Subject: Drop-in drink dispenser, eight drinks

Our restaurant customers want one counter unit that stores ice for cups and uses it to chill drinks. Please design a drop-in, ice-cooled dispenser with built-in carbonator and lighted sign: seven carbonated drinks and one still. We expect to sell 3,000 a year.

It hangs in an existing 591 mm square counter opening and must cover the edge by 15 mm, however it is pushed over. Allow 620 mm below the counter, 700 mm above, and 95 kg empty. It should hold 30 kg of ice, with an opening for a 100 mm scoop. Spills must never reach the ice.

The site supplies water and syrups at 24 °C through 3/8 in hoses, CO2 at 5.2 bar through a 1/4 in flare, 115 V, and 19 mm drain hoses. Our own water pump (1/3 hp) stands below; your unit switches it. Pressure must be relieved at 8.6 bar.

Staff pour one-handed by pushing the cup, with 6 N at most. Pouring stops when the cup leaves or power fails. Cups are up to 220 mm tall and 1 litre. A 350 ml drink should take about 6 s, with three people pouring at once. Drinks should leave at 4.5 °C or colder while one valve is drawn without a break. Keep the valves at 24 V, with a key lock. One valve must come off while the others pour. People will pull on the tower: 250 N at its top should do no lasting damage. Food contact follows NSF/ANSI 18.

We aim to buy at about US$2,500. The maker has machining, welding, presswork, sheet, wire and tube shops, with outside foundries, forges, rubber and plastics moulders of every usual kind, platers and catalogue suppliers.

## Design

## What the brief asks of the structure

The ice needs 30 kg / 0.55 kg/l = 55 litres. The load hangs from the counter, so ice and cooling metal must be carried up to the rim. A 250 N pull at the tower's top, 465 mm above its feet, gives 116 N·m. A 350 ml drink in 6 s is 58 ml/s. Syrup and soda are acidic, so every metal part they touch is stainless.

## Choosing the layout

| Question | Chosen | Alternative, and why it loses |
|---|---|---|
| Chilling | Steel coils cast into an aluminium plate, which is the bin's floor | Bare coils in the ice: scoops hit them, and ice melts clear of them |
| Carbonator's place | In a corner well, standing on the cold plate | Under the counter: water at 24 °C takes up about half as much CO2 as near 0 °C. The well's corner costs 161² / 2 × 342 mm = 4.4 litres of ice |
| Bin and base | Rotomoulded double walls, foamed | Welded stainless liner and jacket: long food-grade seams on every unit, against the price aim |
| Load path | Four M6 rods up to steel bars on the rim | Screws into the plastic: the tower alone pulls about 940 N on a bolt |
| Pouring | Lever, microswitch and two solenoids | Lever lifting both seals by hand: it pours on when power fails, and a key switch cannot lock it |

## Ice, cold plate and coils

The well is 486 by 440 mm at its mouth, less the tank's corner, and 342 mm deep: about 65 litres, or 36 kg. The plate is 504 mm wide and 60 mm thick. Its top falls 7 mm to a flush strainer, so meltwater leaves and ice keeps touching metal.

Eleven 10 × 1 mm tubes lie in four layers. Eight syrup coils share one; plain water, water before carbonating and soda after it have one each. The pre-chill coil has ten 440 mm runs plus its ends, about 5.4 m in the plate, and still comes from one 6 m tube. Pockets core out the underside where no tube lies, to save mass.

## Hanging it all from the counter

The bin's rim rests on the counter. Plate and ice press on the base, and the rods carry the base. I estimate 400 N per rod, including the squeeze of the gasket between bin and plate. Each load plate bears 400 / (13 × 44 − 79) = 0.8 MPa on the base. The 4 mm rim bars also take the tower's screws: 116 N·m / (2 × 62 mm) = 940 N per bolt.

Alone, the tower's 1.2 mm rear feet would yield beside their reliefs. Over the 18 mm round the screw, and 1.9 mm out from the foot bar, they would bear 940 × 1.9 × 6 / (18 × 1.2²) = 413 MPa, and 304 yields at about 205 MPa. So a bracket, 50 by 50 by 4 mm, is welded into each rear corner and onto the foot bar. The 4 mm bar then bends over 8.2 mm beside the screw's head: 940 × 8.2 × 6 / (18 × 4²) = 161 MPa. The rear screw also lifts the rim bar 26 mm behind the rod: 940 × 26 × 6 / ((46 − 8.2) × 4²) = 242 MPa, so this bar would yield. At 5 mm it would bear 155 MPa.

## Making and keeping soda

The tank is 102 mm across, 254 mm high and 2.5 mm thick, and holds about 1.8 litres. At 8.6 bar its hoop stress is 0.86 × 97 / 5 = 17 MPa. Its flatter ends bend and bear more, which is still to be worked out. A float probe with a motor-rated switch runs the pump. A double check valve keeps CO2 out of the water line. Soda passes the post-chill coil on its way to a foamed manifold for valves 2 to 8; valve 1 has plain water.

## The valve, eight times

Valves stand at 69 mm pitch, and their 67 mm hoods leave 2 mm between them. The lever swings 7°, about 16 mm at the paddle. Its spring (0.7 mm wire, 7.5 mm outside, six active coils, 7 mm preload) gives 1.1 N/mm and acts 40 mm from the pin. At full swing that is 13.2 × 40 / 121 = 4.4 N at the paddle's upper edge.

Springs shut both 4 mm seats when power goes. The 1.2 mm lift opens π × 4 × 1.2 = 15 mm², more than the seat's 12.6 mm². Each valve plugs onto a block that stays on the tower with its lines and two shut-offs.

## Keeping spills off the ice

A kerb stands 6 mm above the bezel all round the well. The lid slides on it, under the drip pan. Pan and bin drain separately, and the pan's tundish lies outside the kerb.

## Pieces, materials and processes

| Pieces | Material | Process and what it asks |
|---|---|---|
| Base, bin | HDPE | Rotomoulding: even 3.5 mm skin, 1° draft, round edges |
| Wall, chase and manifold fills | Polyurethane foam | Foamed in place |
| Cold plate | Aluminium A356 | Gravity die casting round the coils: draft, tube ends along the pull |
| Coils, lines, manifold | 304 tube | CNC bending at 15 mm radius; TIG welding, passivating |
| Inlet barbs, tank head | 304 bar | Turning |
| Tank halves | 304 sheet | Deep drawing: large corner radii |
| Tower, cap, bezel, lid, panels | 304 sheet, 1.2 and 1.5 mm | Laser and press brake: bend radius of one thickness |
| Rim bars, foot bars, tower brackets | 304 sheet, 4 mm | Laser; foot bars and brackets are welded into the tower |
| Rear cover; lamp channel and brackets | Galvanised steel | Punching; laser and brake. Cheaper than stainless; only the channel's 17 mm sides show |
| Cup grid | 304 wire | Cutting, bending, resistance welding |
| Blocks, valve bodies, nozzles, diffusers | Acetal | Injection moulding; 24,000 valves a year pay for tools |
| Hoods, fronts, pan, sign ends | ABS | Injection moulding: even walls, draft |
| Levers | PBT-GF30 | Injection moulding |
| Sign cover | Polycarbonate | Cut flat, bent hot |
| Gaskets | EPDM sponge | Steel-rule die; the bin's is bought strip |

Bought: solenoids, microswitches, flow controls, shut-offs, probe, relief and check valves, push-in fittings, hoses and lagging, drains, key switch, lamp set, 75 VA transformer and fasteners.

## Order of assembly

1. Weld the coils to their spacers, cast the plate, weld on the inlets and pressure-test.
2. Foam base and bin. Screw the drain into the plate, lower both into the base, lay on the gasket, then lower on the bin.
3. Lay on the rim bars, draw up the rods and foam the riser chase.
4. Lower in the finished tank. Fit bezel, lid tabs and drain tube.
5. Weld foot bars and brackets into the tower, screw it on, connect the lines, lower in the valve plate with its blocks and manifold, and test for leaks.
6. Fit lid, splash panel, valves, pan, grid, sign, hoods and rear cover.

## Check against the brief

| Target | Verdict |
|---|---|
| Seven carbonated drinks, one still | Met |
| 591 mm opening | Met: 579 mm wide, 584 mm deep over the rear screws |
| Edge covered by 15 mm | Met: 18.5 mm when pushed over |
| 620 mm below, 700 mm above | Met: 560 and 631 mm |
| 95 kg empty | To be tested; estimate 81 kg, or about 89 kg with the second still-water coil (6.5 kg), the steel of the ice cover (about 1.3 kg) and the thicker rim bars (0.4 kg) |
| 30 kg of ice | Met: 36 kg |
| 100 mm scoop | Met: 132 mm clear |
| Spills kept off ice | Met with the lid shut and the pan in place; missed while the lid is open or the pan is out for washing. Before release a fixed cover between lid and pan, draining sideways onto the bezel, must close off the rear of the well and the carbonator's corner, where the probe carries 115 V; the pan's rear wall, which hangs down to the kerb, must then end above the cover, so that the pan still draws out forwards. The cover's fall, stiffness and fixing have to be worked out: it has about 10 mm between the lid's rear lip and the path of the pan's spout, and the lid needs 6 mm of that to lift off over its tabs. The front lies open whenever ice is scooped, so the buyer must say whether that is acceptable |
| Site connections; pump switched | Met: ten 3/8 in barbs, a 1/4 in flare, two 19 mm tails; the probe's switch is rated 1/3 hp at 115 V |
| Relief at 8.6 bar | Met by the bought valve; tank to be pressure-tested |
| 6 N push | Met: 4.4 N from the spring; the switch adds a little |
| Stops without cup or power | Met: springs return the lever and shut the seats |
| 220 mm, 1 litre cup | Met: 255 mm; 10 N on one 3 mm grid wire gives 10 × 192 / 4 / 2.65 = 181 MPa, under 304's 205 MPa |
| 350 ml in 6 s | To be tested |
| Three pouring at once | To be tested; the coils take 3 × 16 = 48 W, but their volt-amperes, highest at pull-in, must be had from the supplier and set against the transformer's 75 VA |
| 4.5 °C | Carbonated drinks to be tested: soda estimate 3 °C, but a syrup coil holds only one drink's 60 ml, so syrup comes warmer in a steady draw. At one part in six it may leave at 6 × 4.5 − 5 × 3 = 12 °C at most; whether it does has to be worked out, and its coil lengthened if not. Still water missed: estimate 5.4 °C after its single pass; before release it needs a second coil in the plate, as the soda has, which makes the plate one layer thicker and about 6.5 kg heavier. The row of risers is full, so this coil's two ends need new places in the chase; the still drink is then to be tested too |
| 24 V valves, key lock | Met: 24 VAC coils behind one key switch |
| One valve off, others pouring | Met for the liquids by the shut-offs. Power to be tested: it loops from valve to valve, so at each tab the leads in and out must share one push-on terminal |
| 250 N on the tower | Missed: the rim bars would bear 242 MPa and must become 5 mm thick. Then to be tested: the rear brackets carry the pull past the reliefs of the shell's feet, with 161 MPa in the foot bars against a yield of about 205 MPa |
| NSF/ANSI 18 | To be tested |
| US$2,500 | Not costed, so quotes are needed before release; served by rotomoulding, moulded valves and galvanised sheet |

The model does not yet have the changes named above: the fixed ice cover and the pan's shorter rear wall, and the second still-water coil with its thicker plate and new riser places, and the 5 mm rim bars.

These weak spots remain:

- The transformer feeds four valves at most, not eight.
- Lines above the plate are lagged but not recirculated, so the first drink after an idle hour is warmer. This stays open: it has to be measured, and the buyer asked whether 4.5 °C holds for that drink too.
- Changing the probe means lifting out the tank and removing its two gas valves.

design.py (build123d, millimetres) builds the pieces and their assembly, and ends with product, the parts list, where each made piece names the folder of its shop programs. Its other words: bodies: what moves as one, the first standing still; joins: how the copies of a body hold; joints: a tree, each at 0 in the pose drawn; holds_by: the pair that keeps a setting, or hand, or load; lifts_off: kept on by its weight, or free to be pulled out; flexible: thin and springy; stops: copies that meet at the end of a range; followers: pushed along until they touch; springs: their two ends; cables: drawn only; order: each copy with the way it comes from, and how far; show: about six seconds of the product at work; along: threaded on before the wire is fixed; carries: the load of its use; yearly: how many are made in a year; spec: the ratings, loads, sizes and flows of such a product; turn: leaves its place by turning. Part 1 of 3:

FILE: design.py
"""Drop-in ice-cooled drink dispenser: eight lever valves, built-in carbonator, lighted sign.
The carbonator's pump deck is a separate unit under the counter."""
import math
from functools import cache

from build123d import *


# Base and bin: two rotomoulded double walls, filled with foam
FOOT_H, LEDGE_Z, BASE_TOP, RIM_Z, DECK = 103, 133, 251, 560, 579
BODY, STEP, EAR_Y, DRAFT = 289.5, 260, 211, 1  # half widths under the rim and at the base's step
FOOT_X, FOOT_Y = (123, 228), (-157, 195)
EDGE_R, COVE_R = 6, 3  # on every outside and inside edge
RIM, WALL = 314.5, 3.5  # half width under the bezel, and the skin
THICK, THIN, BAR_T = 1.5, 1.2, 4  # sheet, each bent at a radius of its thickness, and flat bars
BIN_TOP = DECK - THICK - BAR_T  # the rim bars lie between bin and bezel
GASKET, GASKET_GAP = 12, 8  # square sponge between bin and cold plate, squeezed by a third
WELL, WELL_REAR, WELL_CUT = 243, 197, 161  # ice well at its mouth, one corner cut off round the tank
KERB, KERB_TOP = 14, DECK + 6  # all round the ice well, keeps spills out; the lid slides on it
CHASE_X, CHASE_Y, BIN_CHASE = (-240, 135), 240, 229  # recess at the back of base and bin for risers, drain and cords
TANK_AT, TANK_WELL = (200, 195), 108
MELT_AT, SPILL_AT = (185, -215), (-209, 264)  # drains of the bin and of the drip pan
BOLT_X, BOLT_Y, BOLT_TOP = 269, (-200, 254), 564  # four long bolts hang the base, the cold plate and the ice from the rim bars
BASE_BOLTS = [(x, y, z) for y, z in zip(BOLT_Y, (LEDGE_Z, FOOT_H)) for x in (-BOLT_X, BOLT_X)]
SLEEVE_D, SLEEVE_WALL, BOLT_PLATE = 10, 0.8, (13, 44)  # lead the bolts through the bin's foam, and spread their load under the base
RIM_BAR_X, RIM_BAR_Y, SLEEVE_NUT_HOLE = (260, 306), (-260, 300), (8.2, 12.4)  # the bars reach over the counter's edge
TOWER_BOLTS = [(x, y) for x in (-280, 280) for y in (218, 280)]
BAR_W, CORD_CLIP_AT = 23, (280, 249)  # bars that clamp the tower's feet right up to the bend; the right one anchors the probe's cord
CORNER_Y, CORNER_H = (253, 303), 50  # brackets that carry a pull on the tower past the reliefs of its rear corners, into these bars
TAB_X, TAB_Y, TAB_L, TAB_H = 280, -6, 24, (12, 8)
DECK_BOLTS = [*TOWER_BOLTS, (-TAB_X, TAB_Y), (TAB_X, TAB_Y)]
BACK_X, BACK_Z, BACK_SCREWS = (-268, 163), (112, 548), (170, 500)  # rear cover
NUT_HOLE, NUT_HEAD, FILL_HOLE = 9, 1.5, 12  # for M6 rivet nuts and the foam gun
CLINCH = {4: (5.4, 7.9, 2), 6: (8.7, 11, 4)}  # hole, body and height of the self-clinching nuts M4 and M6

# Cold plate and coils
PLATE, DISH, STRAINER = 252, 7, (36, 1)  # half width, fall to the drain, and the strainer's flange, which lies flush
TUBE, TUBE_WALL, BEND_R = 10, 1, 15
SPACER_W, SPACER_T, SPACER_X, SPACER_Y = 6, 2.5, 130, 171  # strips that are welded between the layers of tube, so that the bundle stays stiff in the die
WELD_SINK, SLAB_T = 0.04, 30  # of the resistance welds, and the plate over its pockets
TUBE_PITCH = TUBE + SPACER_T - 2 * WELD_SINK
PLATE_TOP = BASE_TOP - GASKET_GAP
SYRUP_Z, SODA_Z, PLAIN_Z, PRE_CHILL_Z = [PLATE_TOP - BEND_R - TUBE_PITCH * i for i in range(4)]
PLATE_Z = PRE_CHILL_Z - 8
POCKETS = [*[(xs, (-242, -175)) for xs in ((-220, -123), (-102, 102), (123, 220))], *[(xs, (175, 230)) for xs in ((-220, -178), (-127, 77), (123, 220))],
           *[(xs, (-270, 270)) for xs in ((-270, -229), (229, 270))]]  # core the underside out where no tube lies
RUN_X, RUN_Y = 220, [-165 + 2 * BEND_R * i for i in range(12)]  # the runs of the water coils, each a whole 6 m length of tube
SYRUP_X, SYRUP_Y = 240, (-180, -35, 205)  # the turns and runs of the syrup coils
INLETS, INLET_PITCH, INLET_Y, INLET_Z = 10, 25, -225, 66
INLET_X = [(i - (INLETS - 1) / 2) * INLET_PITCH for i in range(INLETS)]  # plain water, eight syrups, water from the pump
INLET_SLOT = (INLET_X[-1] + 14, INLET_Y - 13, INLET_Y + 24)  # half length, front and rear of the opening in the base
PLUG_T, PLUG_SQUEEZE = 6, 2.5  # sponge that shuts this opening, the drain's and the risers'
SODA_X, RISER_Y, RISER_TOP = (INLET_X[-1], -167.5), 252, 610  # into the post-chill coil and out of it
RISER_X = [*[x - INLET_PITCH for x in INLET_X], *SODA_X]
RISER_SLOT = ((SODA_X[-1] - 11, SODA_X[0] + 11), (RISER_Y - 8, 286))  # through the bin's deck
CHASE_FOAM_Y, CHASE_FOAM_Z = 273, (158, RIM_Z - COVE_R)
DUCT_Y, DUCT_X = 277.5, {"mains": -75, "24 V": 25, "probe": 95, "CO2": 112}  # cords and gas run down behind that foam
BARB_L, BARB_SOCKET, BARB_BORE, COLLAR = 28, 5, 7, 13
BARB_ROOT, BARB_CREST, BARB_PITCH, BARBS = 9.5, 11, 4, 4  # for 3/8 in hose
G34, G18, FLARE = (26.44, 1.814), (9.73, 0.907), (11.11, 1.27)  # diameter and pitch of G3/4, G1/8 and 7/16-20

# Bezel, lid, drip pan and grid
BEZEL, BEZEL_BEVEL, BEZEL_HOLE = 320, 8, (WELL + KERB + 3, 290)
LID, LID_FRONT, LID_REAR, LID_LIP, LID_TRAVEL, LID_PLAY = 269, -271, 22, 10, 170.5, 1.5
GUIDE_X, GUIDE_Y = WELL - 4, (-220, -140)  # fins under the lid, which run in the ice well and keep it from cocking
PAN, PAN_FRONT, PAN_REAR, PAN_TOP, PAN_LEAN, PAN_WALL = 296, -24, 198, 679, 8, 3
PAN_BAY = (258, 203)  # the rim runs behind the splash panel's edge and takes its drips
PAN_NOTCH, PAN_LEDGE, PAN_FLOOR, TROUGH = (274, 15), 673, 630, (-244, -183)
GRID_X, GRID_Y, FRAME_D, WIRE_D, WIRES, WIRE_PITCH = 287.5, (-3.5, 188.5), 4, 3, 18, 32.5

# Tower and sign
TOWER, TOWER_FRONT, TOWER_BACK, TOWER_LEAN, TOWER_TOP, FLANGE = 294, 203, 310, 3.4, 1044, 28
PLUG_AT, CAP_H, CAP_SCREW_Z = (253, 657), 15, 1035.5
MOUNT, MOUNT_Z, MOUNT_Y = 278, (902, 1040), TOWER_FRONT - THICK  # valve plate
MOUNT_SCREWS = [(x, z) for x in (-272, 272) for z in (914, 950)]
MOUNT_FLANGE, CLIP_AT = 20, (216, 213)  # stiffens the plate at top and bottom; the lower one carries the lead clip
PANEL, PANEL_Y, PANEL_Z = 280, 196, (682, 958)
PANEL_TAB, PANEL_SCREWS = 150, [(-138, 952), (138, 952)]
SIGN, SIGN_Y, SIGN_R, SIGN_SIDE, SIGN_SCREW = 292, 241.5, 39.5, 107, 12
END_L, END_WALL, END_BORDER, END_RECESS, END_SILL, END_CORNER = 23, 2.5, 9.5, 6, 26, 5
CHANNEL, CHANNEL_H, LENS_R, LENS_T = 36.4, 17, 35, 2
LAMP_L, LAMP_D, LAMP_PINS, BRACKET_H, SOCKET_H = 437.4, 26, 12.7, 62, 23  # 18 in T8 lamp with G13 caps
BRACKET_X, BALLAST_X, BALLAST_L, STARTER_X, FUSE_X, EARTH_X, CORD_X = 254, -60, 110, 150, 105, 70, 30
SIGN_SCREWS = [*[(x, y) for x in (-BRACKET_X, BRACKET_X) for y in (-10, 10)], (BALLAST_X - BALLAST_L / 2, 0), (BALLAST_X + BALLAST_L / 2, 0), (STARTER_X + 18, 0), (FUSE_X + 19, 0)]
CLEAR, PILOT = 4.5, 2.7  # holes for M4 and 3.5 mm screws, and for tapping screws

# Valve, measured from the valve plate's face and the underside of the valve's floor
VALVES, VALVE_PITCH, VALVE_Z = 8, 69, 975
VALVE_X = [(i - (VALVES - 1) / 2) * VALVE_PITCH for i in range(VALVES)]
HOOD = [(-8, 32.3, 58, 66), (-45, 32.7, 68, 81), (-80, 33.1, 73.5, 90.5), (-126, 33.5, 77, 96)]  # y, half width, shoulder, crown
HOOD_WALL, HOOD_DROP, FACE_LEAN, FACE_DEPTH, FACE_HALF = 2, 3, 12, 17, 27
FLOOR_T, FLOOR_L, RAIL_END, RAIL_RISE, BACK_H, BACK_T, SKIRT, RECESS = 3, 119, -100, 0.9, 53, 3, 15, 1.6
PORT_X, PORT_Z, SHUT_OFF_Y, CONTROL_Y, NOZZLE_Y = 12, 7.5, -13, -66, -96  # water on the left, syrup on the right
SEAT_Z, CUP_Z, CONTROL_Z, CONTROL_FOOT, ORIFICE, LIFT = 11, 24, 23, 2.3, 4, 1.2
SOLENOID_D, SOLENOID_H, PLUNGER_TOP = 22, 40, 22  # heights over the cup's rim
UPPER_SCREW, LOWER_SCREW, APRON_X, LEAD_Z, STANDOFF_L = (25, 18), (19.5, -10), 13, 38, 20  # a pair of screws above the ports and a pair below
VALVE_SCREWS = [(side * x, z) for x, z in (UPPER_SCREW, LOWER_SCREW) for side in (-1, 1)]
BLOCK, NIPPLE_D, NIPPLE_L = BACK_T + STANDOFF_L, 8, 5  # the mounting block's depth, and the nipples that the valve plugs onto
KEY_W, KEY_X, KEY_TOP = 2, 4.3, 11  # rib in each flow control's well, which lines its port up
CORD, GROOVE_W, RING_Z, SPIGOT_Z, NOZZLE_L = 1.5, 2.2, -2.1, -4.2, 40  # the O-rings' cord and grooves; the nozzle's ring and the spigot that carries it
STEM_D, STEM_BORE, STEM_KNEE, STEM_LEAN = 5.4, 3.2, -5.5, 40  # the diffuser's syrup tube
BAFFLES = [(16.3, -6.5, -5), (13.7, -12, -10.5)]  # radius, underside and top of the diffuser's two discs
LUG_R, LUG_W, LUG_T, HOOK_R, HOOK_T, HOOK_PLAY = 20.4, 7, 1.8, 19, 2, 0.3  # bayonet of the nozzle
PIVOT, SWING, LEVER_W, LEVER_T = (-68, -11), 7, 12, 4
LEVER = [PIVOT, (-20, -39), (-25, -71), (-65, -135)]
LEVER_SECTION = [(LEVER_W, 3, -0.5), (3, 6, 2.5), (8, 3.5, 5.75)]  # width, thickness and set-back of face, web and back
PADDLE, PADDLE_W, NECK_W, NECK_L = [(-64, -132), (-70, -150)], 28, 18, 20  # the face widens into the paddle
NIB_Y, NIB_Z, HEEL, SWITCH_AT = -44.6, 7.9, 3.5, (5, -39.1, 19.5)  # the blade ends midway between tripping and bottoming
SPRING_Y, SPRING_L, SPRING_D, SPRING_WIRE = -28, 14, 7.5, 0.7

# Carbonator and the lines in the tower
TANK_D, TANK_H, TANK_T, HEAD_D, HEAD_T, HEAD_LIP, ROOT_GAP, JET = 102, 254, 2.5, 70, 12, 2, 0.2, 3.5
TANK_TOP = PLATE_TOP + TANK_H
HEAD_TOP, STUB_TOP = TANK_TOP + HEAD_LIP, TANK_TOP + 45
WATER_PORTS, GAS_PORTS = [(12.5, 22.5), (-12.5, 22.5)], [(18, -18), (-18, -18)]  # spray and dip tube; CO2 and relief
HEADER_D, HEADER_X = 16, (VALVE_X[1] - PORT_X - 14, VALVE_X[-1] - PORT_X + 14)
ELBOW_Y, HEADER_Y, HEADER_Z, FEED_X, FEED_Z = MOUNT_Y + 32, 262, VALVE_Z + PORT_Z, -81, 935
SOCKET, CHECK_L, HOSE_R = 18, 40, 70  # depth of a push-in socket, the water check valve between its sockets, and the hoses' bends
LAGGING, HEADER_FOAM = 6, 10  # insulation on the lines and on the header
GAS_D, GAS_TURN, GAS_R, FLARE_Z, GAS_Z, GAS_END = 8, 70, 30, 50, 74, 85  # CO2 hose; the flare stands clear above the probe's head

# Microswitch and lead clip, as sold
SWITCH_HX = -8.6  # lever's hinge along x
SWITCH_HY = 7.6  # lever's hinge above the mounting holes
SWITCH_REACH = 16  # lever's length from its hinge
SWITCH_LIFT = 12.5  # lever's slope at rest
SWITCH_WIDE = 3.6  # lever width
SWITCH_ROLLER = 0  # roller diameter, 0 for a plain lever
SWITCH_RISE = 0  # roller's axis above the lever
SWITCH_L = 19.8  # case length
SWITCH_H = 10.2  # case height
SWITCH_T = 6.4  # case thickness
SWITCH_BELOW = 2.9  # mounting holes above the case's foot
SWITCH_PITCH = 9.5  # between the mounting holes
SWITCH_HOLE = 2.35  # mounting hole
SWITCH_PX = -2.5  # plunger from the middle, along x
SWITCH_PD = 2  # plunger diameter
SWITCH_TX = [-8, 0.8, 8]  # terminals along x
SWITCH_TERM_W = 2.8  # terminal width
SWITCH_TERM_L = 7.5  # terminal length
SWITCH_TERM_T = 0.5  # terminal thickness
SWITCH_EYE = 1.2  # hole in the terminal, 0 for none
LEAD_CLIP, CORD_CLIP = 4, 7  # diameter of the cable or bundle that each holds
CLIP_W = 10  # width of the band
CLIP_T = 1.2  # thickness of the band
CLIP_BEND = 1  # inner radius of the upper leg's bend
CLIP_HOLE = 4.4  # screw hole
CLIP_HX = 8  # from the cable's side to the screw
CLIP_END = 13  # from the cable's side to the legs' end

UP, DOWN = (Align.CENTER, Align.CENTER, Align.MIN), (Align.CENTER, Align.CENTER, Align.MAX)


def tan(degrees):
    return math.tan(math.radians(degrees))


def half_width(z):
    return BODY - (RIM_Z - z) * tan(DRAFT)


def box(xs, ys):
    return [(xs[0], ys[0]), (xs[1], ys[0]), (xs[1], ys[1]), (xs[0], ys[1])]


def prism(corners, z0, z1, taper=0, radius=0):
    """An outline at z0, drawn to z1, narrowing by the taper, with round upright corners."""
    with BuildPart() as block:
        with BuildSketch(Plane.XY.offset(z0)):
            Polygon(*corners, align=None)
        extrude(amount=z1 - z0)
        if taper:
            draft(block.faces().filter_by(Axis.Z, reverse=True), Plane((0, 0, z0), z_dir=(0, 0, z1 - z0)), taper)
        if radius:
            fillet([e for e in block.edges() if e.bounding_box().size.Z > 1], radius)
    return block.part


def rounded(shape, radius, inside=False):
    """The shape with all its outside edges rounded, or all its inside edges."""
    sides, edges = {}, []
    for face in shape.faces():
        for edge in face.edges():
            sides.setdefault(edge, []).append(face.normal_at(edge @ 0.5))
    for edge, normals in sides.items():
        if normals[0].get_angle(normals[-1]) > 20 and shape.is_inside(edge @ 0.5 + (normals[0] - normals[-1]) * 0.1) == inside:
            edges.append(edge)
    return shape.solid().fillet(radius, edges)


def route(corners, radius):
    """A centre line through corners, each of them rounded."""
    points = [Vector(p) for p in corners]
    edges, here = [], points[0]
    for a, b, c in zip(points, points[1:], points[2:]):
        into, out = (b - a).normalized(), (c - b).normalized()
        back = radius * tan(into.get_angle(out) / 2)
        if (b - into * back - here).length > 0.001:
            edges.append(Edge.make_line(here, b - into * back))
        here = b + out * back
        edges.append(Edge.make_tangent_arc(b - into * back, into, here))
    return Wire([*edges, Edge.make_line(here, points[-1])])


def pipe(corners, d=TUBE, wall=TUBE_WALL, radius=BEND_R):
    """Bent tube, or wire if it has no wall."""
    path = route(corners, radius)
    with BuildPart() as tube:
        with BuildSketch(Plane(path @ 0, z_dir=path % 0)):
            Circle(d / 2)
            if wall:
                Circle(d / 2 - wall, mode=Mode.SUBTRACT)
        sweep(path=path)
    return tube.part


def strip(points, t, radius, aside=0):
    """The section of a sheet or strip: t thick about a middle line, or so far aside of it, bent at an inside radius."""
    line = route(points, radius + t / 2)
    left, right = (line.offset_2d(abs(d), side=Side.LEFT if d > 0 else Side.RIGHT, closed=False) for d in (aside + t / 2, aside - t / 2))
    ends = [Edge.make_line(*(min(wire.vertices(), key=lambda v: (v.center() - line @ at).length).center() for wire in (left, right))) for at in (0, 1)]
    return Face(Wire([*left.edges(), *right.edges(), *ends]))


def folded(points, plane, span, t=THIN, radius=None):
    """Sheet that follows a middle line in the plane, and runs over the span along the plane's normal."""
    section = strip(points, t, radius or t)
    with BuildPart() as sheet:
        with BuildSketch(plane.offset(span[0])):
            add(section)
        extrude(amount=span[1] - span[0], dir=plane.z_dir)
    return sheet.part


# ---------------------------------------------------------------- base and bin
def ice_well(grow=0):
    side, rear, cut = WELL + grow, WELL_REAR + grow, WELL_CUT + grow * (1 - tan(22.5))
    return [(-side, -side), (side, -side), (side, rear - cut), (side - cut, rear), (-side, rear)]


def chases():
    return [prism(box(CHASE_X, (y, BEZEL)), *zs, DRAFT) for y, zs in ((CHASE_Y, (FOOT_H, BASE_TOP)), (BIN_CHASE, (BASE_TOP, RIM_Z)))]


def base_form():
    top, seat = half_width(BASE_TOP), PLATE + 4
    with BuildPart() as base:
        add(prism(box((-top, top), (-top, top)), BASE_TOP, FOOT_H, DRAFT))
        add(prism(box((-BEZEL, BEZEL), (-BEZEL, EAR_Y)), FOOT_H, LEDGE_Z), mode=Mode.SUBTRACT)
        add(prism(box((-STEP, STEP), (-STEP, EAR_Y + 20)), LEDGE_Z, FOOT_H, DRAFT))
        for side in (-1, 1):
            add(prism(box(sorted(side * x for x in FOOT_X), FOOT_Y), FOOT_H, 0, 2, 10))
        add(prism(box((-seat, seat), (-seat, CHASE_Y + 18)), BASE_TOP, PLATE_Z, DRAFT), mode=Mode.SUBTRACT)  # seat of the cold plate
        add(chases()[0], mode=Mode.SUBTRACT)
        add(prism(box((-INLET_SLOT[0], INLET_SLOT[0]), INLET_SLOT[1:]), FOOT_H, PLATE_Z, DRAFT, 8), mode=Mode.SUBTRACT)
        with Locations((*MELT_AT, FOOT_H)):
            Cone(24, 22, PLATE_Z - FOOT_H, align=UP, mode=Mode.SUBTRACT)
    return base.part


def bin_form():
    with BuildPart() as tub:
        add(prism(box((-BODY, BODY), (-BODY, BODY)), RIM_Z, BASE_TOP, DRAFT))
        add(chases()[1], mode=Mode.SUBTRACT)
        add(prism(box((-RIM, RIM), (-RIM, RIM)), RIM_Z, BIN_TOP, DRAFT))
        add(prism(ice_well(KERB), BIN_TOP, KERB_TOP, DRAFT, 20 + KERB))
        add(prism(box((-WELL, WELL), (7.5 - RIM, -BEZEL_HOLE[0] - 1)), BIN_TOP, DECK - THICK, 77))  # carries the bezel's front
        add(prism(ice_well(), KERB_TOP, BASE_TOP, DRAFT, 20), mode=Mode.SUBTRACT)
        with Locations((*TANK_AT, BASE_TOP)):
            Cone(TANK_WELL / 2, TANK_WELL / 2 + 3, BIN_TOP - BASE_TOP, align=UP, mode=Mode.SUBTRACT)
        add(prism(box(*RISER_SLOT), BIN_TOP, RIM_Z, DRAFT, 8), mode=Mode.SUBTRACT)
        with Locations((*SPILL_AT, RIM_Z)):
            Cone(13.5, 14, BIN_TOP - RIM_Z, align=UP, mode=Mode.SUBTRACT)
    return tub.part


@cache
def outside(form):
    return rounded(rounded(form(), COVE_R, inside=True), EDGE_R)


@cache
def room(form):
    """The hollow between the skins of a double wall, which come out a little thicker at the edges."""
    return rounded(rounded(form(), COVE_R, inside=True).solid().offset_3d([], -WALL), EDGE_R / 2)


def back_plane():
    """The rear face of bin and base, seen from behind; y runs up it from the floor."""
    return Plane((0, half_width(0), 0), x_dir=(-1, 0, 0), z_dir=(0, 1, -tan(DRAFT)))


def back_screws(*heights):
    return [back_plane() * Pos(-x, z) for z in heights for x in (BACK_X[0] + 9, BACK_X[1] - 9)]


def bolt_holes(d, depth, top, bottom=None):
    """Drilled from both sides."""
    return [(place, d, depth) for x, y, z in BASE_BOLTS for place in (Pos(x, y, top), Pos(x, y, bottom or z) * Rot(X=180))]


def body_holes(piece):
    """Place, diameter and depth of each hole that is drilled through the skin of the base or the bin, and on into its foam."""
    if piece == "base":
        return [*bolt_holes(SLEEVE_D, 76, BASE_TOP), *[(at, NUT_HOLE, 24) for at in back_screws(BACK_SCREWS[0])]]
    return [*[(Pos(*at, BIN_TOP), CLINCH[6][1] + 1, 8) for at in DECK_BOLTS], *[(at, NUT_HOLE, 24) for at in back_screws(BACK_SCREWS[1])]]


def skin_holes(piece):
    """With those that are drilled before foaming: for the gun, and for the bolts' sleeves."""
    if piece == "base":
        return [*body_holes(piece), (Pos(0, CHASE_Y + 2, CHASE_FOAM_Z[0] + 10) * Rot(X=-90), FILL_HOLE, 10)]
    return [*body_holes(piece), (Pos(0, BIN_CHASE + 5, 400) * Rot(X=-90), FILL_HOLE, 10), *bolt_holes(SLEEVE_D + 0.2, 10, BIN_TOP, BASE_TOP)]

def drilled(shape, holes, hollow=None):
    with BuildPart() as part:
        add(shape)
        if hollow:
            add(hollow, mode=Mode.SUBTRACT)
        for place, d, depth in holes:
            with Locations(place):
                Cylinder(d / 2, depth, align=DOWN, mode=Mode.SUBTRACT)
    return part.part


def make_base():
    return drilled(outside(base_form), skin_holes("base"), room(base_form))


def make_bin():
    return drilled(outside(bin_form), skin_holes("bin"), room(bin_form))


def make_base_foam():
    return drilled(room(base_form), body_holes("base"))


SLEEVE = [(0, 0, BASE_TOP + 1), (0, 0, BIN_TOP - 1)]


def sleeves():
    return [Pos(x, y) * pipe(SLEEVE, SLEEVE_D, 0) for x, y, _ in BASE_BOLTS]


def make_bin_foam():
    return drilled(room(bin_form), body_holes("bin"), sleeves())


def make_bolt_sleeve():
    return pipe(SLEEVE, SLEEVE_D, SLEEVE_WALL)


def make_bolt_plate():
    with BuildPart() as plate:
        with BuildSketch():
            RectangleRounded(*BOLT_PLATE, 3)
            Circle(3.1, mode=Mode.SUBTRACT)
        extrude(amount=BAR_T)
    return plate.part

def rim_bar_blank(side):
    """Takes the long bolts, and the screws of tower and lid tab, so that none of them pulls on plastic. side: -1 left, 1 right."""
    with BuildPart() as bar:
        add(prism(box(sorted(side * x for x in RIM_BAR_X), RIM_BAR_Y), 0, BAR_T, 0, 3))
        with Locations(*[at for at in DECK_BOLTS if side * at[0] > 0]):
            Hole(CLINCH[6][0] / 2)
    return bar.part


def make_rim_bar(side):
    with BuildPart() as bar:
        add(rim_bar_blank(side))
        with Locations(*[(side * BOLT_X, y, BAR_T) for y in BOLT_Y]):
            CounterSinkHole(*[d / 2 for d in SLEEVE_NUT_HOLE], counter_sink_angle=90)
    return bar.part


BACK_RIBS, RIB_L, RIB_W, RIB_H, RIB_R = [-sum(BACK_X) / 2 + 58 * i for i in range(-2, 3)], 340, 6, 3, 2
BACK_NOTCH = (SPILL_AT[0] - 25, SPILL_AT[0] + 25, 60)  # at the drain


def make_rear_cover():
    with BuildPart() as cover:
        with BuildSketch():
            Polygon(*box((-BACK_X[1], -BACK_X[0]), BACK_Z), align=None)
            Polygon(*box((-BACK_NOTCH[1], -BACK_NOTCH[0]), (0, BACK_Z[0] + BACK_NOTCH[2])), align=None, mode=Mode.SUBTRACT)
            with Locations(*[(-x, z) for z in BACK_SCREWS for x in (BACK_X[0] + 9, BACK_X[1] - 9)]):
                Circle(3.3, mode=Mode.SUBTRACT)
        extrude(amount=THIN)
        for z, mode in ((THIN, Mode.ADD), (0, Mode.SUBTRACT)):  # embossed ribs
            with BuildSketch(Plane.XY.offset(z)):
                with Locations(*[(x, sum(BACK_Z) / 2) for x in BACK_RIBS]):
                    RectangleRounded(RIB_W + 2 * RIB_H, RIB_L + 2 * RIB_H, RIB_R + RIB_H)
            extrude(amount=RIB_H, taper=45, mode=mode)
    return cover.part


# ---------------------------------------------------------------- cold plate
def coil(x, z, turns):
    """From an inlet up into the plate, through the turns, and up out of it into the chase."""
    return [(x, INLET_Y, INLET_Z), *[(u, v, z) for u, v in [(x, INLET_Y), *turns, (x - INLET_PITCH, RISER_Y)]], (x - INLET_PITCH, RISER_Y, RISER_TOP)]


def runs(ends):
    """To and fro across the plate, from each x to the next."""
    return [(x, y) for y, *pair in zip(RUN_Y, ends, ends[1:]) for x in pair]


def water_coil(side):
    """5.4 m in the plate. side: -1 plain water, 1 pre-chill."""
    x = side * INLET_X[-1]
    return coil(x, PLAIN_Z if side < 0 else PRE_CHILL_Z, runs([x, *[-side * RUN_X * (-1) ** i for i in range(len(RUN_Y) - 1)], x - INLET_PITCH]))


def syrup_coil(i):
    """The eight lie side by side, and each keeps the 60 ml of a whole drink cold."""
    x, before, after = INLET_X[i + 1], TUBE_PITCH * i, TUBE_PITCH * (VALVES - 1 - i)
    ends, rows = [x, SYRUP_X - after, before - SYRUP_X, x - INLET_PITCH], (SYRUP_Y[0] + after, SYRUP_Y[1] + before, SYRUP_Y[2] - before)
    return coil(x, SYRUP_Z, [(u, y) for y, *pair in zip(rows, ends, ends[1:]) for u in pair])


SODA_TURNS = [(SODA_X[0], RISER_Y), (SODA_X[0], RUN_Y[-1]), (RUN_X, RUN_Y[-1]), *runs([RUN_X, *[25 - RUN_X, RUN_X - BEND_R] * 5, SODA_X[-1]]), (SODA_X[-1], RISER_Y)]
SODA_COIL = [(SODA_X[0], RISER_Y, RISER_TOP), *[(*p, SODA_Z) for p in SODA_TURNS], (SODA_X[-1], RISER_Y, RISER_TOP)]
AT_SPACERS = [Pos(x, 0, z + TUBE_PITCH / 2) for z in (SODA_Z, PLAIN_Z, PRE_CHILL_Z) for x in (-SPACER_X, SPACER_X)]


def make_syrup_coil(i):
    return pipe(syrup_coil(i))


def make_plain_water_coil():
    return pipe(water_coil(-1))


def make_pre_chill_coil():
    return pipe(water_coil(1))


def make_post_chill_coil():
    return pipe(SODA_COIL)


def make_coil_spacer():
    with BuildPart() as spacer:
        Box(SPACER_W, 2 * SPACER_Y, SPACER_T)
    return spacer.part


def spacers():
    return [at * make_coil_spacer() for at in AT_SPACERS]


def coils():
    """All eleven coils as they lie in the plate, taken as solid."""
    return [pipe(path, wall=0) for path in (*[syrup_coil(i) for i in range(VALVES)], water_coil(-1), water_coil(1), SODA_COIL)]


def slab():
    """The risers stand in a tongue that reaches into the chase."""
    left, right, rear = SODA_X[-1] - 14, SODA_X[0] + 14, RISER_Y + 10
    outline = [(-PLATE, -PLATE), (PLATE, -PLATE), (PLATE, CHASE_Y), (right, CHASE_Y), (right, rear), (left, rear), (left, CHASE_Y), (-PLATE, CHASE_Y)]
    return prism(outline, PLATE_TOP, PLATE_Z, 2, 8)


DRAIN_SEAT = PLATE_TOP - DISH - STRAINER[1]


def plate_casting():
    with BuildPart() as plate:
        add(slab())
        add([prism(box(*pocket), PLATE_Z, PLATE_TOP - SLAB_T, 3, 6) for pocket in POCKETS], mode=Mode.SUBTRACT)
        with Locations((INLET_X[-1], INLET_Y)):
            add(prism(box((-8, 8), (-9, BEND_R)), PLATE_Z, PRE_CHILL_Z - BEND_R, 3, 5))  # the lowest inlet leaves it square
        add(rounded(plate.part, 2, inside=True), mode=Mode.REPLACE)
        for z, size, (cx, cy) in ((PLATE_TOP, 0.97, (0, 0)), (PLATE_TOP - DISH, 0.08, MELT_AT)):  # facets that fall to the drain
            with BuildSketch(Plane.XY.offset(z)):
                Polygon(*[(cx + x * size, cy + y * size) for x, y in ice_well()], align=None)
        loft(ruled=True, mode=Mode.SUBTRACT)
        with Locations((*MELT_AT, DRAIN_SEAT)):
            Cone(STRAINER[0] / 2 + 0.5, STRAINER[0] / 2 + 1, DISH + STRAINER[1], align=UP, mode=Mode.SUBTRACT)
    return plate.part


def make_cold_plate():
    return drilled(plate_casting(), [(Pos(*MELT_AT, DRAIN_SEAT), G34[0], SLAB_T)], [*coils(), *spacers()])


def plate_and_risers():
    return slab() + [Pos(x, RISER_Y) * pipe([(0, 0, SYRUP_Z), (0, 0, RISER_TOP)], wall=0) for x in RISER_X]


def make_chase_foam():
    """Poured round the risers and the plate's rear edge: it keeps them cold and dry, and shuts the plate's seat"""
    with BuildPart() as foam:
        add([*chases(), Pos(0, -5) * chases()[0] & prism(box((-BEZEL, BEZEL), (0, BEZEL)), PLATE_Z, PLATE_TOP)])
        add(prism(box((-BEZEL, BEZEL), (0, CHASE_FOAM_Y)), *CHASE_FOAM_Z), mode=Mode.INTERSECT)
        add(prism(box((SPILL_AT[0] - 14, SPILL_AT[0] + 14), (SPILL_AT[1] - 14, BEZEL)), 0, DECK, 0, 10), mode=Mode.SUBTRACT)  # room for the drain tube
        add(plate_and_risers(), mode=Mode.SUBTRACT)
    return foam.part


def barb_profile():
    """Radius and height, from the tip to the top of the collar."""
    root, crest = BARB_ROOT / 2, BARB_CREST / 2
    teeth = [p for i in range(BARBS) for p in ((root, i * BARB_PITCH), (crest, (i + 1) * BARB_PITCH - 1))]
    return [*teeth, (root, BARBS * BARB_PITCH), (root, 18), (COLLAR / 2 - 0.5, 18), (COLLAR / 2, 18.5), (COLLAR / 2, BARB_L)]


def turned(profile):
    with BuildPart() as part:
        with BuildSketch(Plane.XZ):
            Polygon(*profile, align=None)
        revolve(axis=Axis.Z)
    return part.part


def make_inlet_barb():
    socket, floor = TUBE / 2 + 0.05, BARB_L - BARB_SOCKET
    return turned([*barb_profile(), (socket, BARB_L), (socket, floor), (BARB_BORE / 2, floor), (BARB_BORE / 2, 0)])


def make_bin_gasket():
    with BuildPart() as gasket:
        with BuildSketch():
            for grow, mode in ((PLATE - WELL, Mode.ADD), (PLATE - WELL - GASKET, Mode.SUBTRACT)):
                with BuildSketch(mode=mode) as outline:
                    Polygon(*ice_well(), align=None)
                    fillet(outline.vertices(), 20)
                    offset(amount=grow)
        extrude(amount=GASKET)
    return gasket.part


def make_inlet_tie():
    """Shares a knock on one inlet among all ten"""
    with BuildPart() as tie:
        with BuildSketch():
            RectangleRounded(2 * INLET_X[-1] + 18, 18, 4)
            with Locations(*[(x, 0) for x in INLET_X]):
                Circle(TUBE / 2 + 0.1, mode=Mode.SUBTRACT)
        extrude(amount=THICK)
    return tie.part


def gasket(xs, ys, holes):
    """Sponge that is squeezed into an opening and round what passes it. holes: x, y and diameter."""
    with BuildPart() as sheet:
        add(prism(box(*[(a - PLUG_SQUEEZE, b + PLUG_SQUEEZE) for a, b in (xs, ys)]), 0, PLUG_T, 0, 8 + PLUG_SQUEEZE))
        for x, y, d in holes:
            with Locations((x, y)):
                Hole(d / 2)
    return sheet.part


INLET_GASKET = ((-INLET_SLOT[0], INLET_SLOT[0]), [y - INLET_Y for y in INLET_SLOT[1:]], [(x, 0, TUBE - 1) for x in INLET_X])
DECK_GASKET = (*RISER_SLOT, [*[(x, RISER_Y, TUBE - 1) for x in RISER_X], *[(x, DUCT_Y, GAS_D - 1 if use == "CO2" else PLUG_T) for use, x in DUCT_X.items()]])
DRAIN_GASKET = 18, 52


def make_inlet_gasket():
    return gasket(*INLET_GASKET)


def make_deck_gasket():
    return gasket(*DECK_GASKET)


def make_drain_gasket():
    return make_washer(*DRAIN_GASKET, PLUG_T)


# ---------------------------------------------------------------- bezel, lid, drip pan, grid
def make_bezel():
    top, side, knee = DECK - THICK / 2, BEZEL - THICK / 2, BEZEL - BEZEL_BEVEL - 0.3
    bevel = Plane((knee, 0, top), x_dir=(1, 0, -1), z_dir=(1, 0, 1))
    inner, outer, slope = knee - 1.6, BEZEL - THICK - 0.2, (side - knee) * math.sqrt(2)
    with BuildPart() as edge:
        add(folded([(inner, top), (knee, top), (side, top - side + knee), (side, RIM_Z)], Plane.XZ, (-BEZEL, BEZEL), THICK))
        with BuildSketch(bevel):  # mitres; they are welded shut before polishing
            mitre = [(-5, inner), (1, inner), (slope - 1, outer), (slope + 15, outer)]
            Polygon(*[(u, -v) for u, v in mitre], *mitre[::-1], align=None)
        extrude(amount=20, both=True, mode=Mode.INTERSECT)
    with BuildPart() as bezel:
        with BuildSketch(Plane.XY.offset(DECK - THICK)):
            Rectangle(2 * inner, 2 * inner)
            with Locations((0, (BEZEL_HOLE[1] - BEZEL_HOLE[0]) / 2)):
                RectangleRounded(2 * BEZEL_HOLE[0], sum(BEZEL_HOLE), 6, mode=Mode.SUBTRACT)
            with Locations(*DECK_BOLTS):
                Circle(5, mode=Mode.SUBTRACT)
        extrude(amount=THICK)
        with PolarLocations(0, 4):
            add(edge.part)
    return bezel.part


def make_lid():
    edge, top, ear = LID - THIN / 2, KERB_TOP + THIN / 2, TAB_Y + TAB_L / 2
    with BuildPart() as lid:
        add(folded([(LID_FRONT - LID_LIP, top + LID_LIP), (LID_FRONT, top), (LID_REAR, top), (LID_REAR + LID_LIP, top + LID_LIP)], Plane.YZ, (-TAB_X, TAB_X)))
        for side in (-1, 1):  # the ears that are left behind these cuts meet the tabs and the tower
            add(prism(box(sorted((side * (LID - 4), side * BEZEL)), (-BEZEL, ear)), DECK, PAN_TOP), mode=Mode.SUBTRACT)
        flange = folded([(edge, DECK + 0.5), (edge, top), (0, top)], Plane.XZ, (3 - ear, -LID_FRONT - 5))  # hangs over the kerb
        add([flange, flange.mirror(Plane.YZ)])
        fillet([e for e in lid.edges() if e.length < 2 and e.center().Z > top + LID_LIP - 1], 3)
    return lid.part


def make_lid_guide():
    x, z = GUIDE_X - THIN / 2, KERB_TOP - THIN / 2
    return folded([(x - 14, z), (x, z), (x, DECK - 14)], Plane.XZ, (-(GUIDE_Y[1] - GUIDE_Y[0]) / 2, (GUIDE_Y[1] - GUIDE_Y[0]) / 2))


def make_lid_tab():
    guide = LID + LID_PLAY + THIN / 2 - TAB_X
    with BuildPart() as tab:
        add(folded([(8.5, TAB_H[1]), (8.5, THIN / 2), (guide, THIN / 2), (guide, TAB_H[0])], Plane.XZ, (-TAB_L / 2, TAB_L / 2)))  # one leg guides the lid, the other holds the pan
        Hole(3.3)
    return tab.part


def pan_skirt(inset, top, rear):
    with BuildPart() as skirt:
        add(prism(box((inset - PAN, PAN - inset), (PAN_FRONT + inset, rear)), DECK, top))
        sides = skirt.faces().filter_by(Axis.Z, reverse=True).sort_by(Axis.Y)
        draft(sides[1:], Plane.XY.offset(DECK), DRAFT)
        draft(skirt.faces().sort_by(Axis.Y)[0], Plane.XY.offset(DECK), PAN_LEAN)
        fillet([e for e in skirt.edges() if e.bounding_box().size.Z > 1 and e.center().Y < 0], 12 - inset)
    return skirt.part


def pan_basin(grow):
    """The basin and its trough, which runs back under the splash panel; the floor falls to the spout."""
    x, front, rear = GRID_X - 7.5 + grow, GRID_Y[0] + 7.5 - grow, GRID_Y[1] - 7.5 + grow
    left, right, end = TROUGH[0] - grow, TROUGH[1] + grow, SPILL_AT[1] + 20 + grow
    with BuildPart() as basin:
        add(prism([(-x, front), (x, front), (x, rear), (right, rear), (right, end), (left, end), (left, rear), (-x, rear)], PAN_LEDGE, DECK, 3))
        fillet([e for e in basin.edges() if e.bounding_box().size.Z > 1 and not (abs(e.center().Y - rear) < 5 and abs(e.center().X) < x - 20)], 7 + grow)
        split(bisect_by=Plane((0, sum(GRID_Y) / 2, PAN_FLOOR - grow), z_dir=(-0.01, 0.02, 1)))
        fillet(basin.faces().sort_by(Axis.Z)[0].edges(), 3 + grow)
    return basin.part


def pan_underside():
    return pan_skirt(PAN_WALL, PAN_LEDGE - PAN_WALL, BEZEL) - pan_basin(PAN_WALL)


def make_drip_pan():
    bay, behind, tab = *PAN_BAY, TAB_Y + TAB_L / 2
    with BuildPart() as pan:
        add(pan_skirt(0, PAN_TOP, TOWER_FRONT - 0.5))
        add(prism(box((-bay - PAN_WALL, bay + PAN_WALL), (GRID_Y[1], behind + PAN_WALL)), PAN_LEDGE - PAN_WALL, PAN_TOP, DRAFT))
        add(pan_basin(PAN_WALL))
        add(pan_underside(), mode=Mode.SUBTRACT)
        add(prism(box((-bay - PAN_WALL, bay + PAN_WALL), (behind, behind + PAN_WALL)), PAN_LEDGE - PAN_WALL, KERB_TOP + 1, DRAFT / 2))  # shuts the ice off from the tower
        with Locations((*SPILL_AT, 610)):
            Cone(11.5, 12, 13, align=UP)  # spout
        add(pan_basin(0), mode=Mode.SUBTRACT)
        for half, ys, corner in ((GRID_X + 3, (GRID_Y[0] - 3, 110), 8.5), (GRID_X + 3, (90, PAN_REAR), 2), (bay, (90, behind), 2)):  # rebate for the grid
            add(prism(box((-half, half), ys), PAN_TOP, PAN_LEDGE, DRAFT, corner), mode=Mode.SUBTRACT)
        for side in (-1, 1):
            add(prism(box(sorted((side * 268, side * 270.5)), (GRID_Y[1] + 3, PAN_REAR + 1)), PAN_LEDGE, PAN_TOP - 1, DRAFT))  # stops the grid
            add(prism(box(sorted((side * (TAB_X + 6), side * (PAN - 2.8))), (tab + 3, tab + 4.6)), DECK + 3, PAN_LEDGE - PAN_WALL, -0.5))  # drops behind the tab
        add(prism(box(TROUGH, (GRID_Y[1], BEZEL)), PAN_TOP, PAN_LEDGE, DRAFT), mode=Mode.SUBTRACT)
        add(prism(box((-PAN_NOTCH[0], PAN_NOTCH[0]), (-50, 0)), DECK, DECK + PAN_NOTCH[1], DRAFT), mode=Mode.SUBTRACT)  # bridge over the lid
        with Locations((*SPILL_AT, 610)):
            Cone(8.8, 9.2, 20, align=UP, mode=Mode.SUBTRACT)
    return pan.part


# the frame's ends are butt welded
GRID_FRAME = [(0.1, GRID_Y[1], 0), (GRID_X, GRID_Y[1], 0), (GRID_X, GRID_Y[0], 0), (-GRID_X, GRID_Y[0], 0), (-GRID_X, GRID_Y[1], 0), (-0.1, GRID_Y[1], 0)]
GRID_WIRE = [(0, GRID_Y[0] - 2, 0), (0, GRID_Y[1] + 2, 0)]


def make_grid_frame():
    return pipe(GRID_FRAME, FRAME_D, 0, 8)


def make_grid_wire():
    return pipe(GRID_WIRE, WIRE_D, 0)


DRAIN_D, DRAIN_Z = 25, (140, BIN_TOP + 13.5)  # PVC pipe from the pan's spout down the chase


def make_drain_tube():
    return pipe([(0, 0, z) for z in DRAIN_Z], DRAIN_D, 2)


# ---------------------------------------------------------------- tower
def make_tower():
    side, top, bend = TOWER - THIN / 2, TOWER_TOP - 2 * THIN - 0.1, 2 * THIN
    back = Plane((0, TOWER_BACK - THIN / 2, DECK), x_dir=(1, 0, 0), z_dir=(0, -tan(TOWER_LEAN), 1))
    with BuildPart() as flanges:
        add(folded([(side, TOWER_FRONT + 10), (side, TOWER_FRONT + THIN / 2), (TOWER - FLANGE, TOWER_FRONT + THIN / 2)], Plane.XY, (DECK + bend, top)))
        add(prism(box((0, TOWER - FLANGE + 6), (0, TOWER_BACK)), VALVE_Z + 10, TOWER_TOP), mode=Mode.SUBTRACT)  # clears the outer valves' nuts
        add(folded([(side, DECK + 10), (side, DECK + THIN / 2), (TOWER - FLANGE, DECK + THIN / 2)], Plane.XZ, (5 - TOWER_BACK, -TOWER_FRONT - 5)))
    with BuildPart() as tower:
        add(folded([(-side, -130), (-side, 0), (side, 0), (side, -130)], back, (-20, 500)))
        add(prism(box((-BEZEL, BEZEL), (TOWER_FRONT + 5, BEZEL)), DECK + bend, top), mode=Mode.INTERSECT)
        with Locations((-TOWER, TOWER_BACK, DECK), (TOWER, TOWER_BACK, DECK)):
            Box(10, 10, 10, align=UP, mode=Mode.SUBTRACT)  # the punch ends above the feet
        add([flanges.part, flanges.part.mirror(Plane.YZ)])
        with BuildSketch(Plane.YZ):
            with Locations(PLUG_AT):
                Circle(9.6)
                Rectangle(16.2, 20, mode=Mode.INTERSECT)  # double-D hole of a 19 mm key switch
            with Locations((SIGN_Y, CAP_SCREW_Z)):
                Circle(CLINCH[4][0] / 2)
        extrude(amount=BEZEL, both=True, mode=Mode.SUBTRACT)
        with Locations(Pos(-TOWER, *PLUG_AT) * Rot(Y=-90)):
            Hole(10, 2)  # plugged
        with Locations(*[Pos(x, TOWER_FRONT, z) * Rot(X=90) for x, z in MOUNT_SCREWS]):
            Hole(CLINCH[4][0] / 2, 2)
        with Locations(*[(*at, DECK) for at in (*TOWER_BOLTS, CORD_CLIP_AT)]):
            Hole(3.3, 2)
    return tower.part


def foot_bar_blank():
    pitch = TOWER_BOLTS[1][1] - TOWER_BOLTS[0][1]
    with BuildPart() as bar:
        with BuildSketch():
            RectangleRounded(BAR_W, pitch + 18, 3)
            with GridLocations(0, pitch, 1, 2):
                Circle(3.3, mode=Mode.SUBTRACT)
        extrude(amount=BAR_T)
    return bar.part


def make_foot_bar():
    return drilled(foot_bar_blank(), [(Pos(0, 0, BAR_T), 4, BAR_T)])  # M4 for the cord clip


def make_tower_bracket():
    return prism(box((-BAR_T / 2, BAR_T / 2), CORNER_Y), 0, CORNER_H)

def tray(xs, ys, z, rim, end_rim, ends):
    """Sheet with four folded edges; xs, ys and z lie in the middle of the sheet, and the end flanges run between ends."""
    bend = 1.5 * THIN + 0.4
    with BuildPart() as part:
        add(folded([(ys[0], rim), (ys[0], z), (ys[1], z), (ys[1], rim)], Plane.YZ, (xs[0] + bend, xs[1] - bend)))
        add(folded([(xs[0], end_rim), (xs[0], z), (xs[1], z), (xs[1], end_rim)], Plane.XZ, (-ends[1], -ends[0])))
    return part.part


def make_tower_cap():
    side, low = TOWER + THIN / 2, TOWER_TOP - CAP_H
    ys = (MOUNT_Y - 0.1 - THIN / 2, TOWER_BACK - (low - DECK) * tan(TOWER_LEAN) + 1)
    with BuildPart() as cap:
        add(tray((-side, side), ys, TOWER_TOP - THIN / 2, low, low, (ys[0] + 2.2, ys[1] - 2.2)))
        with Locations(Pos(0, SIGN_Y, CAP_SCREW_Z) * Rot(Y=90)):
            Hole(CLEAR / 2)
        with Locations(*[(x, SIGN_Y + y, TOWER_TOP) for x, y in SIGN_SCREWS]):
            Hole(CLINCH[4][0] / 2)
        with Locations((EARTH_X, SIGN_Y, TOWER_TOP)):
            Hole(2.25)
        with Locations((CORD_X, SIGN_Y, TOWER_TOP)):
            Hole(11)
    return cap.part

def make_valve_plate():
    face, back, half = MOUNT_Y + THICK / 2, MOUNT_Y + MOUNT_FLANGE, TOWER - FLANGE - 3
    low, high = MOUNT_Z[0] + THICK / 2, MOUNT_Z[1] - THICK / 2
    with BuildPart() as plate:
        add(folded([(back, low), (face, low), (face, high), (back, high)], Plane.YZ, (-half, half), THICK))
        add(prism(box((-MOUNT, MOUNT), (MOUNT_Y, TOWER_FRONT)), MOUNT_Z[0] + 5, MOUNT_Z[1] - 5))
        with BuildSketch(Plane.XZ.offset(-TOWER_FRONT)):
            with Locations(*[(x, VALVE_Z) for x in VALVE_X]):
                with Locations((0, PORT_Z)):
                    SlotCenterToCenter(2 * PORT_X, 20)
                with Locations((0, LEAD_Z)):
                    Circle(8)
                with Locations(*VALVE_SCREWS):
                    Circle(CLINCH[4][0] / 2)
            with Locations(*MOUNT_SCREWS):
                Circle(CLEAR / 2)
            with Locations(*PANEL_SCREWS):
                Circle(CLINCH[4][0] / 2)
        extrude(amount=THICK, mode=Mode.SUBTRACT)
        with Locations((*CLIP_AT, MOUNT_Z[0] + THICK)):
            Hole(CLINCH[4][0] / 2, THICK)
    return plate.part


def make_splash_panel():
    face, tab, side, knee = PANEL_Y + THIN / 2, MOUNT_Y - THIN / 2, PANEL - THIN / 2, PANEL_Z[1] - 20
    with BuildPart() as panel:
        add(folded([(-side, TOWER_FRONT), (-side, face), (side, face), (side, TOWER_FRONT)], Plane.XY, PANEL_Z))
        add(prism(box((-PANEL_TAB - 2, PANEL_TAB + 2), (0, BEZEL)), knee - 4, TOWER_TOP), mode=Mode.SUBTRACT)
        add(folded([(face, knee - 10), (face, knee), (tab, knee + 7), (tab, PANEL_Z[1])], Plane.YZ, (-PANEL_TAB, PANEL_TAB)))  # joggle onto the valve plate
        with Locations(*[Pos(x, tab, z) * Rot(X=90) for x, z in PANEL_SCREWS]):
            Hole(CLEAR / 2)
    return panel.part


# ---------------------------------------------------------------- sign, measured from the middle of the tower cap's top
def arch(radius, foot, z0, z1, taper, corner=0):
    """A round-topped block between two heights along z, narrowing by the taper."""
    with BuildPart() as block:
        with BuildSketch(Plane.XY.offset(z0)) as outline:
            with BuildLine():
                Polyline((-radius, SIGN_SIDE), (-radius, foot), (radius, foot), (radius, SIGN_SIDE))
                ThreePointArc((radius, SIGN_SIDE), (0, SIGN_SIDE + radius), (-radius, SIGN_SIDE))
            make_face()
            if corner:
                fillet(outline.vertices().group_by(Axis.Y)[0], corner)
        extrude(amount=z1 - z0, dir=(0, 0, 1))
        draft(block.faces().filter_by(Axis.Z, reverse=True), Plane((0, 0, z0), z_dir=(0, 0, z1 - z0)), taper)
    return block.part


def end_cap_room():
    inner, back = END_L - END_WALL, END_L - END_RECESS - END_WALL
    return arch(SIGN_R - END_WALL, -20, 0, inner, DRAFT) - arch(SIGN_R - END_BORDER + END_WALL, END_SILL - END_WALL, inner, back, 5, END_CORNER + END_WALL)


def make_end_cap():
    with BuildPart() as cap:
        add(arch(SIGN_R, 0, 0, END_L, DRAFT))
        fillet([e for e in cap.faces().sort_by(Axis.Z)[-1].edges() if e.center().Y > 1], 3)
        add(end_cap_room(), mode=Mode.SUBTRACT)
        add(arch(SIGN_R - END_BORDER, END_SILL, END_L, END_L - END_RECESS, 5, END_CORNER), mode=Mode.SUBTRACT)
        fillet(cap.faces().sort_by(Axis.Z)[-1].inner_wires()[0].edges(), 1.5)
        with Locations((0, SIGN_SCREW, END_L)):
            Hole(2.4)
    return rounded(cap.part, 1, inside=True)


def make_sign_cover():
    """Cut flat and bent hot over a form, so that it keeps its shape unstressed."""
    side, foot, top, half = LENS_R - LENS_T / 2, 2 * THIN, SIGN_SIDE + SIGN_R - END_WALL - LENS_T / 2 - 0.6, SIGN - END_WALL - 0.8
    return folded([(-side, foot), (-side, top), (side, top), (side, foot)], Plane.YZ, (-half, half), LENS_T, LENS_R - LENS_T)


def make_lamp_channel():
    end, side = SIGN - END_WALL - THIN / 2, CHANNEL - THIN / 2
    with BuildPart() as channel:
        add(tray((-end, end), (-side, side), THIN / 2, CHANNEL_H, 20, (-30, 30)))
        with Locations(Pos(0, 0, SIGN_SCREW) * Rot(Y=90)):
            Hole(1.6)
        with Locations(*SIGN_SCREWS):
            Hole(CLEAR / 2)
        with Locations((EARTH_X, 0)):
            Hole(2.25)
        with BuildSketch():
            with Locations((CORD_X, 0)):
                Circle(6.35)
                Rectangle(20, 11.4, mode=Mode.INTERSECT)  # flats of the cord bush
        extrude(amount=THIN, mode=Mode.SUBTRACT)
    return channel.part


SOCKET_X = LAMP_L / 2 + 0.3  # face of each lamp socket


def make_socket_bracket():
    web = BRACKET_X - 14
    with BuildPart() as bracket:
        add(folded([(BRACKET_X + 9, THIN / 2), (web, THIN / 2), (web, BRACKET_H - THIN / 2), (SOCKET_X - 20, BRACKET_H - THIN / 2)], Plane.XZ, (-17, 17)))
        with Locations(*SIGN_SCREWS[2:4]):
            Hole(CLEAR / 2)
        with Locations((SOCKET_X - 9, 0)):
            Hole(PILOT / 2)
    return bracket.part


# ---------------------------------------------------------------- valve
FACE = Plane((0, HOOD[-1][0], -HOOD_DROP), x_dir=(1, 0, 0), z_dir=(0, -1, tan(FACE_LEAN)))  # seam between hood and front


def hood_half(y):
    """Half the width inside the hood."""
    (y0, w0), (y1, w1) = HOOD[0][:2], HOOD[-1][:2]
    return w0 - HOOD_WALL + (w1 - w0) * (y - y0) / (y1 - y0)


def dome(half, shoulder, crown, foot, corner=0):
    """A section with straight sides and an elliptic top."""
    with BuildSketch() as section:
        with BuildLine():
            Polyline((-half, shoulder), (-half, foot), (half, foot), (half, shoulder))
            EllipticalCenterArc((0, shoulder), half, crown - shoulder, 0, arc_size=180)
        make_face()
        if corner:
            fillet(section.vertices().group_by(Axis.Y)[0], corner)
    return section.face()


def hood_form(inset, foot):
    planes = [*[Plane((0, y, -HOOD_DROP), x_dir=(1, 0, 0), z_dir=(0, -1, 0)) for y, *_ in HOOD[:-1]], FACE]
    return Solid.make_loft([plane * dome(half - inset, shoulder, crown - inset, foot + (y - HOOD[-1][0]) * tan(0.55)).outer_wire() for plane, (y, half, shoulder, crown) in zip(planes, HOOD)])


def make_valve_hood():
    with BuildPart() as rails:  # the upper one lies on the valve's floor, the barb snaps under it
        barb = [(-0.9, -0.1), (0.3, -1.7), (1, -1.7), (1, -0.1)]
        for sections in ([box((-1.2, 1), (FLOOR_T + rise, FLOOR_T + 2.8 - rise)) for rise in (0, RAIL_RISE)], [barb, barb]):
            for y, section in zip((HOOD[0][0], RAIL_END), sections):
                with BuildSketch(Plane.XZ.offset(-y)):
                    Polygon(*[(hood_half(y) + u, z) for u, z in section], align=None)
            loft()
    with BuildPart() as hood:
        add(hood_form(0, 0))
        add(hood_form(HOOD_WALL, -10), mode=Mode.SUBTRACT)
        add([rails.part, rails.part.mirror(Plane.YZ)])
    return hood.part


def front_form(*sections):
    """A loft through (height, inset from the hood's outline or None for the face's, inset) toward the face."""
    _, half, shoulder, crown = HOOD[-1]
    outlines = [dome(FACE_HALF - inset, shoulder - 4, crown - 4 - inset, 2 + inset, 20 - inset) if face else dome(half - inset, shoulder, crown - inset, inset, 5.5 - inset) for _, face, inset in sections]
    return Solid.make_loft([Pos(0, 0, z) * outline.outer_wire() for (z, *_), outline in zip(sections, outlines)], ruled=True)


FRONT_ROOM = [(-3, False, 3.4), (0, False, 3.5), (FACE_DEPTH - HOOD_WALL, True, 1.8)]


def make_valve_front():
    with BuildPart() as front:
        add(front_form((0, False, 0), (1.5, False, 0.03), (FACE_DEPTH, True, 0)))
        fillet(front.faces().sort_by(Axis.Z)[-1].edges(), 1.5)
        add(front_form((-3, False, HOOD_WALL + 0.3), (0, False, HOOD_WALL + 0.1)))  # tongue, cemented into the hood
        add(front_form(*FRONT_ROOM), mode=Mode.SUBTRACT)
    return front.part


def boss(d, z0, z1, taper=DRAFT):
    """A round of diameter d at z0, narrowing toward z1."""
    end = d / 2 - abs(z1 - z0) * tan(taper)
    return turned([(0, z0), (d / 2, z0), (end, z1), (0, z1)])


def both(y):
    return Locations((-PORT_X, y), (PORT_X, y))


def from_behind(y, *holes):
    """What a mould's slide forms: x, z, diameter and depth of each hole."""
    return [Pos(x, y, z) * Rot(X=90, Z=90) * boss(d, 0, depth, 0.5) for x, z, d, depth in holes]


def each_side(*holes):
    return [(side * x, *rest) for x, *rest in holes for side in (-1, 1)]
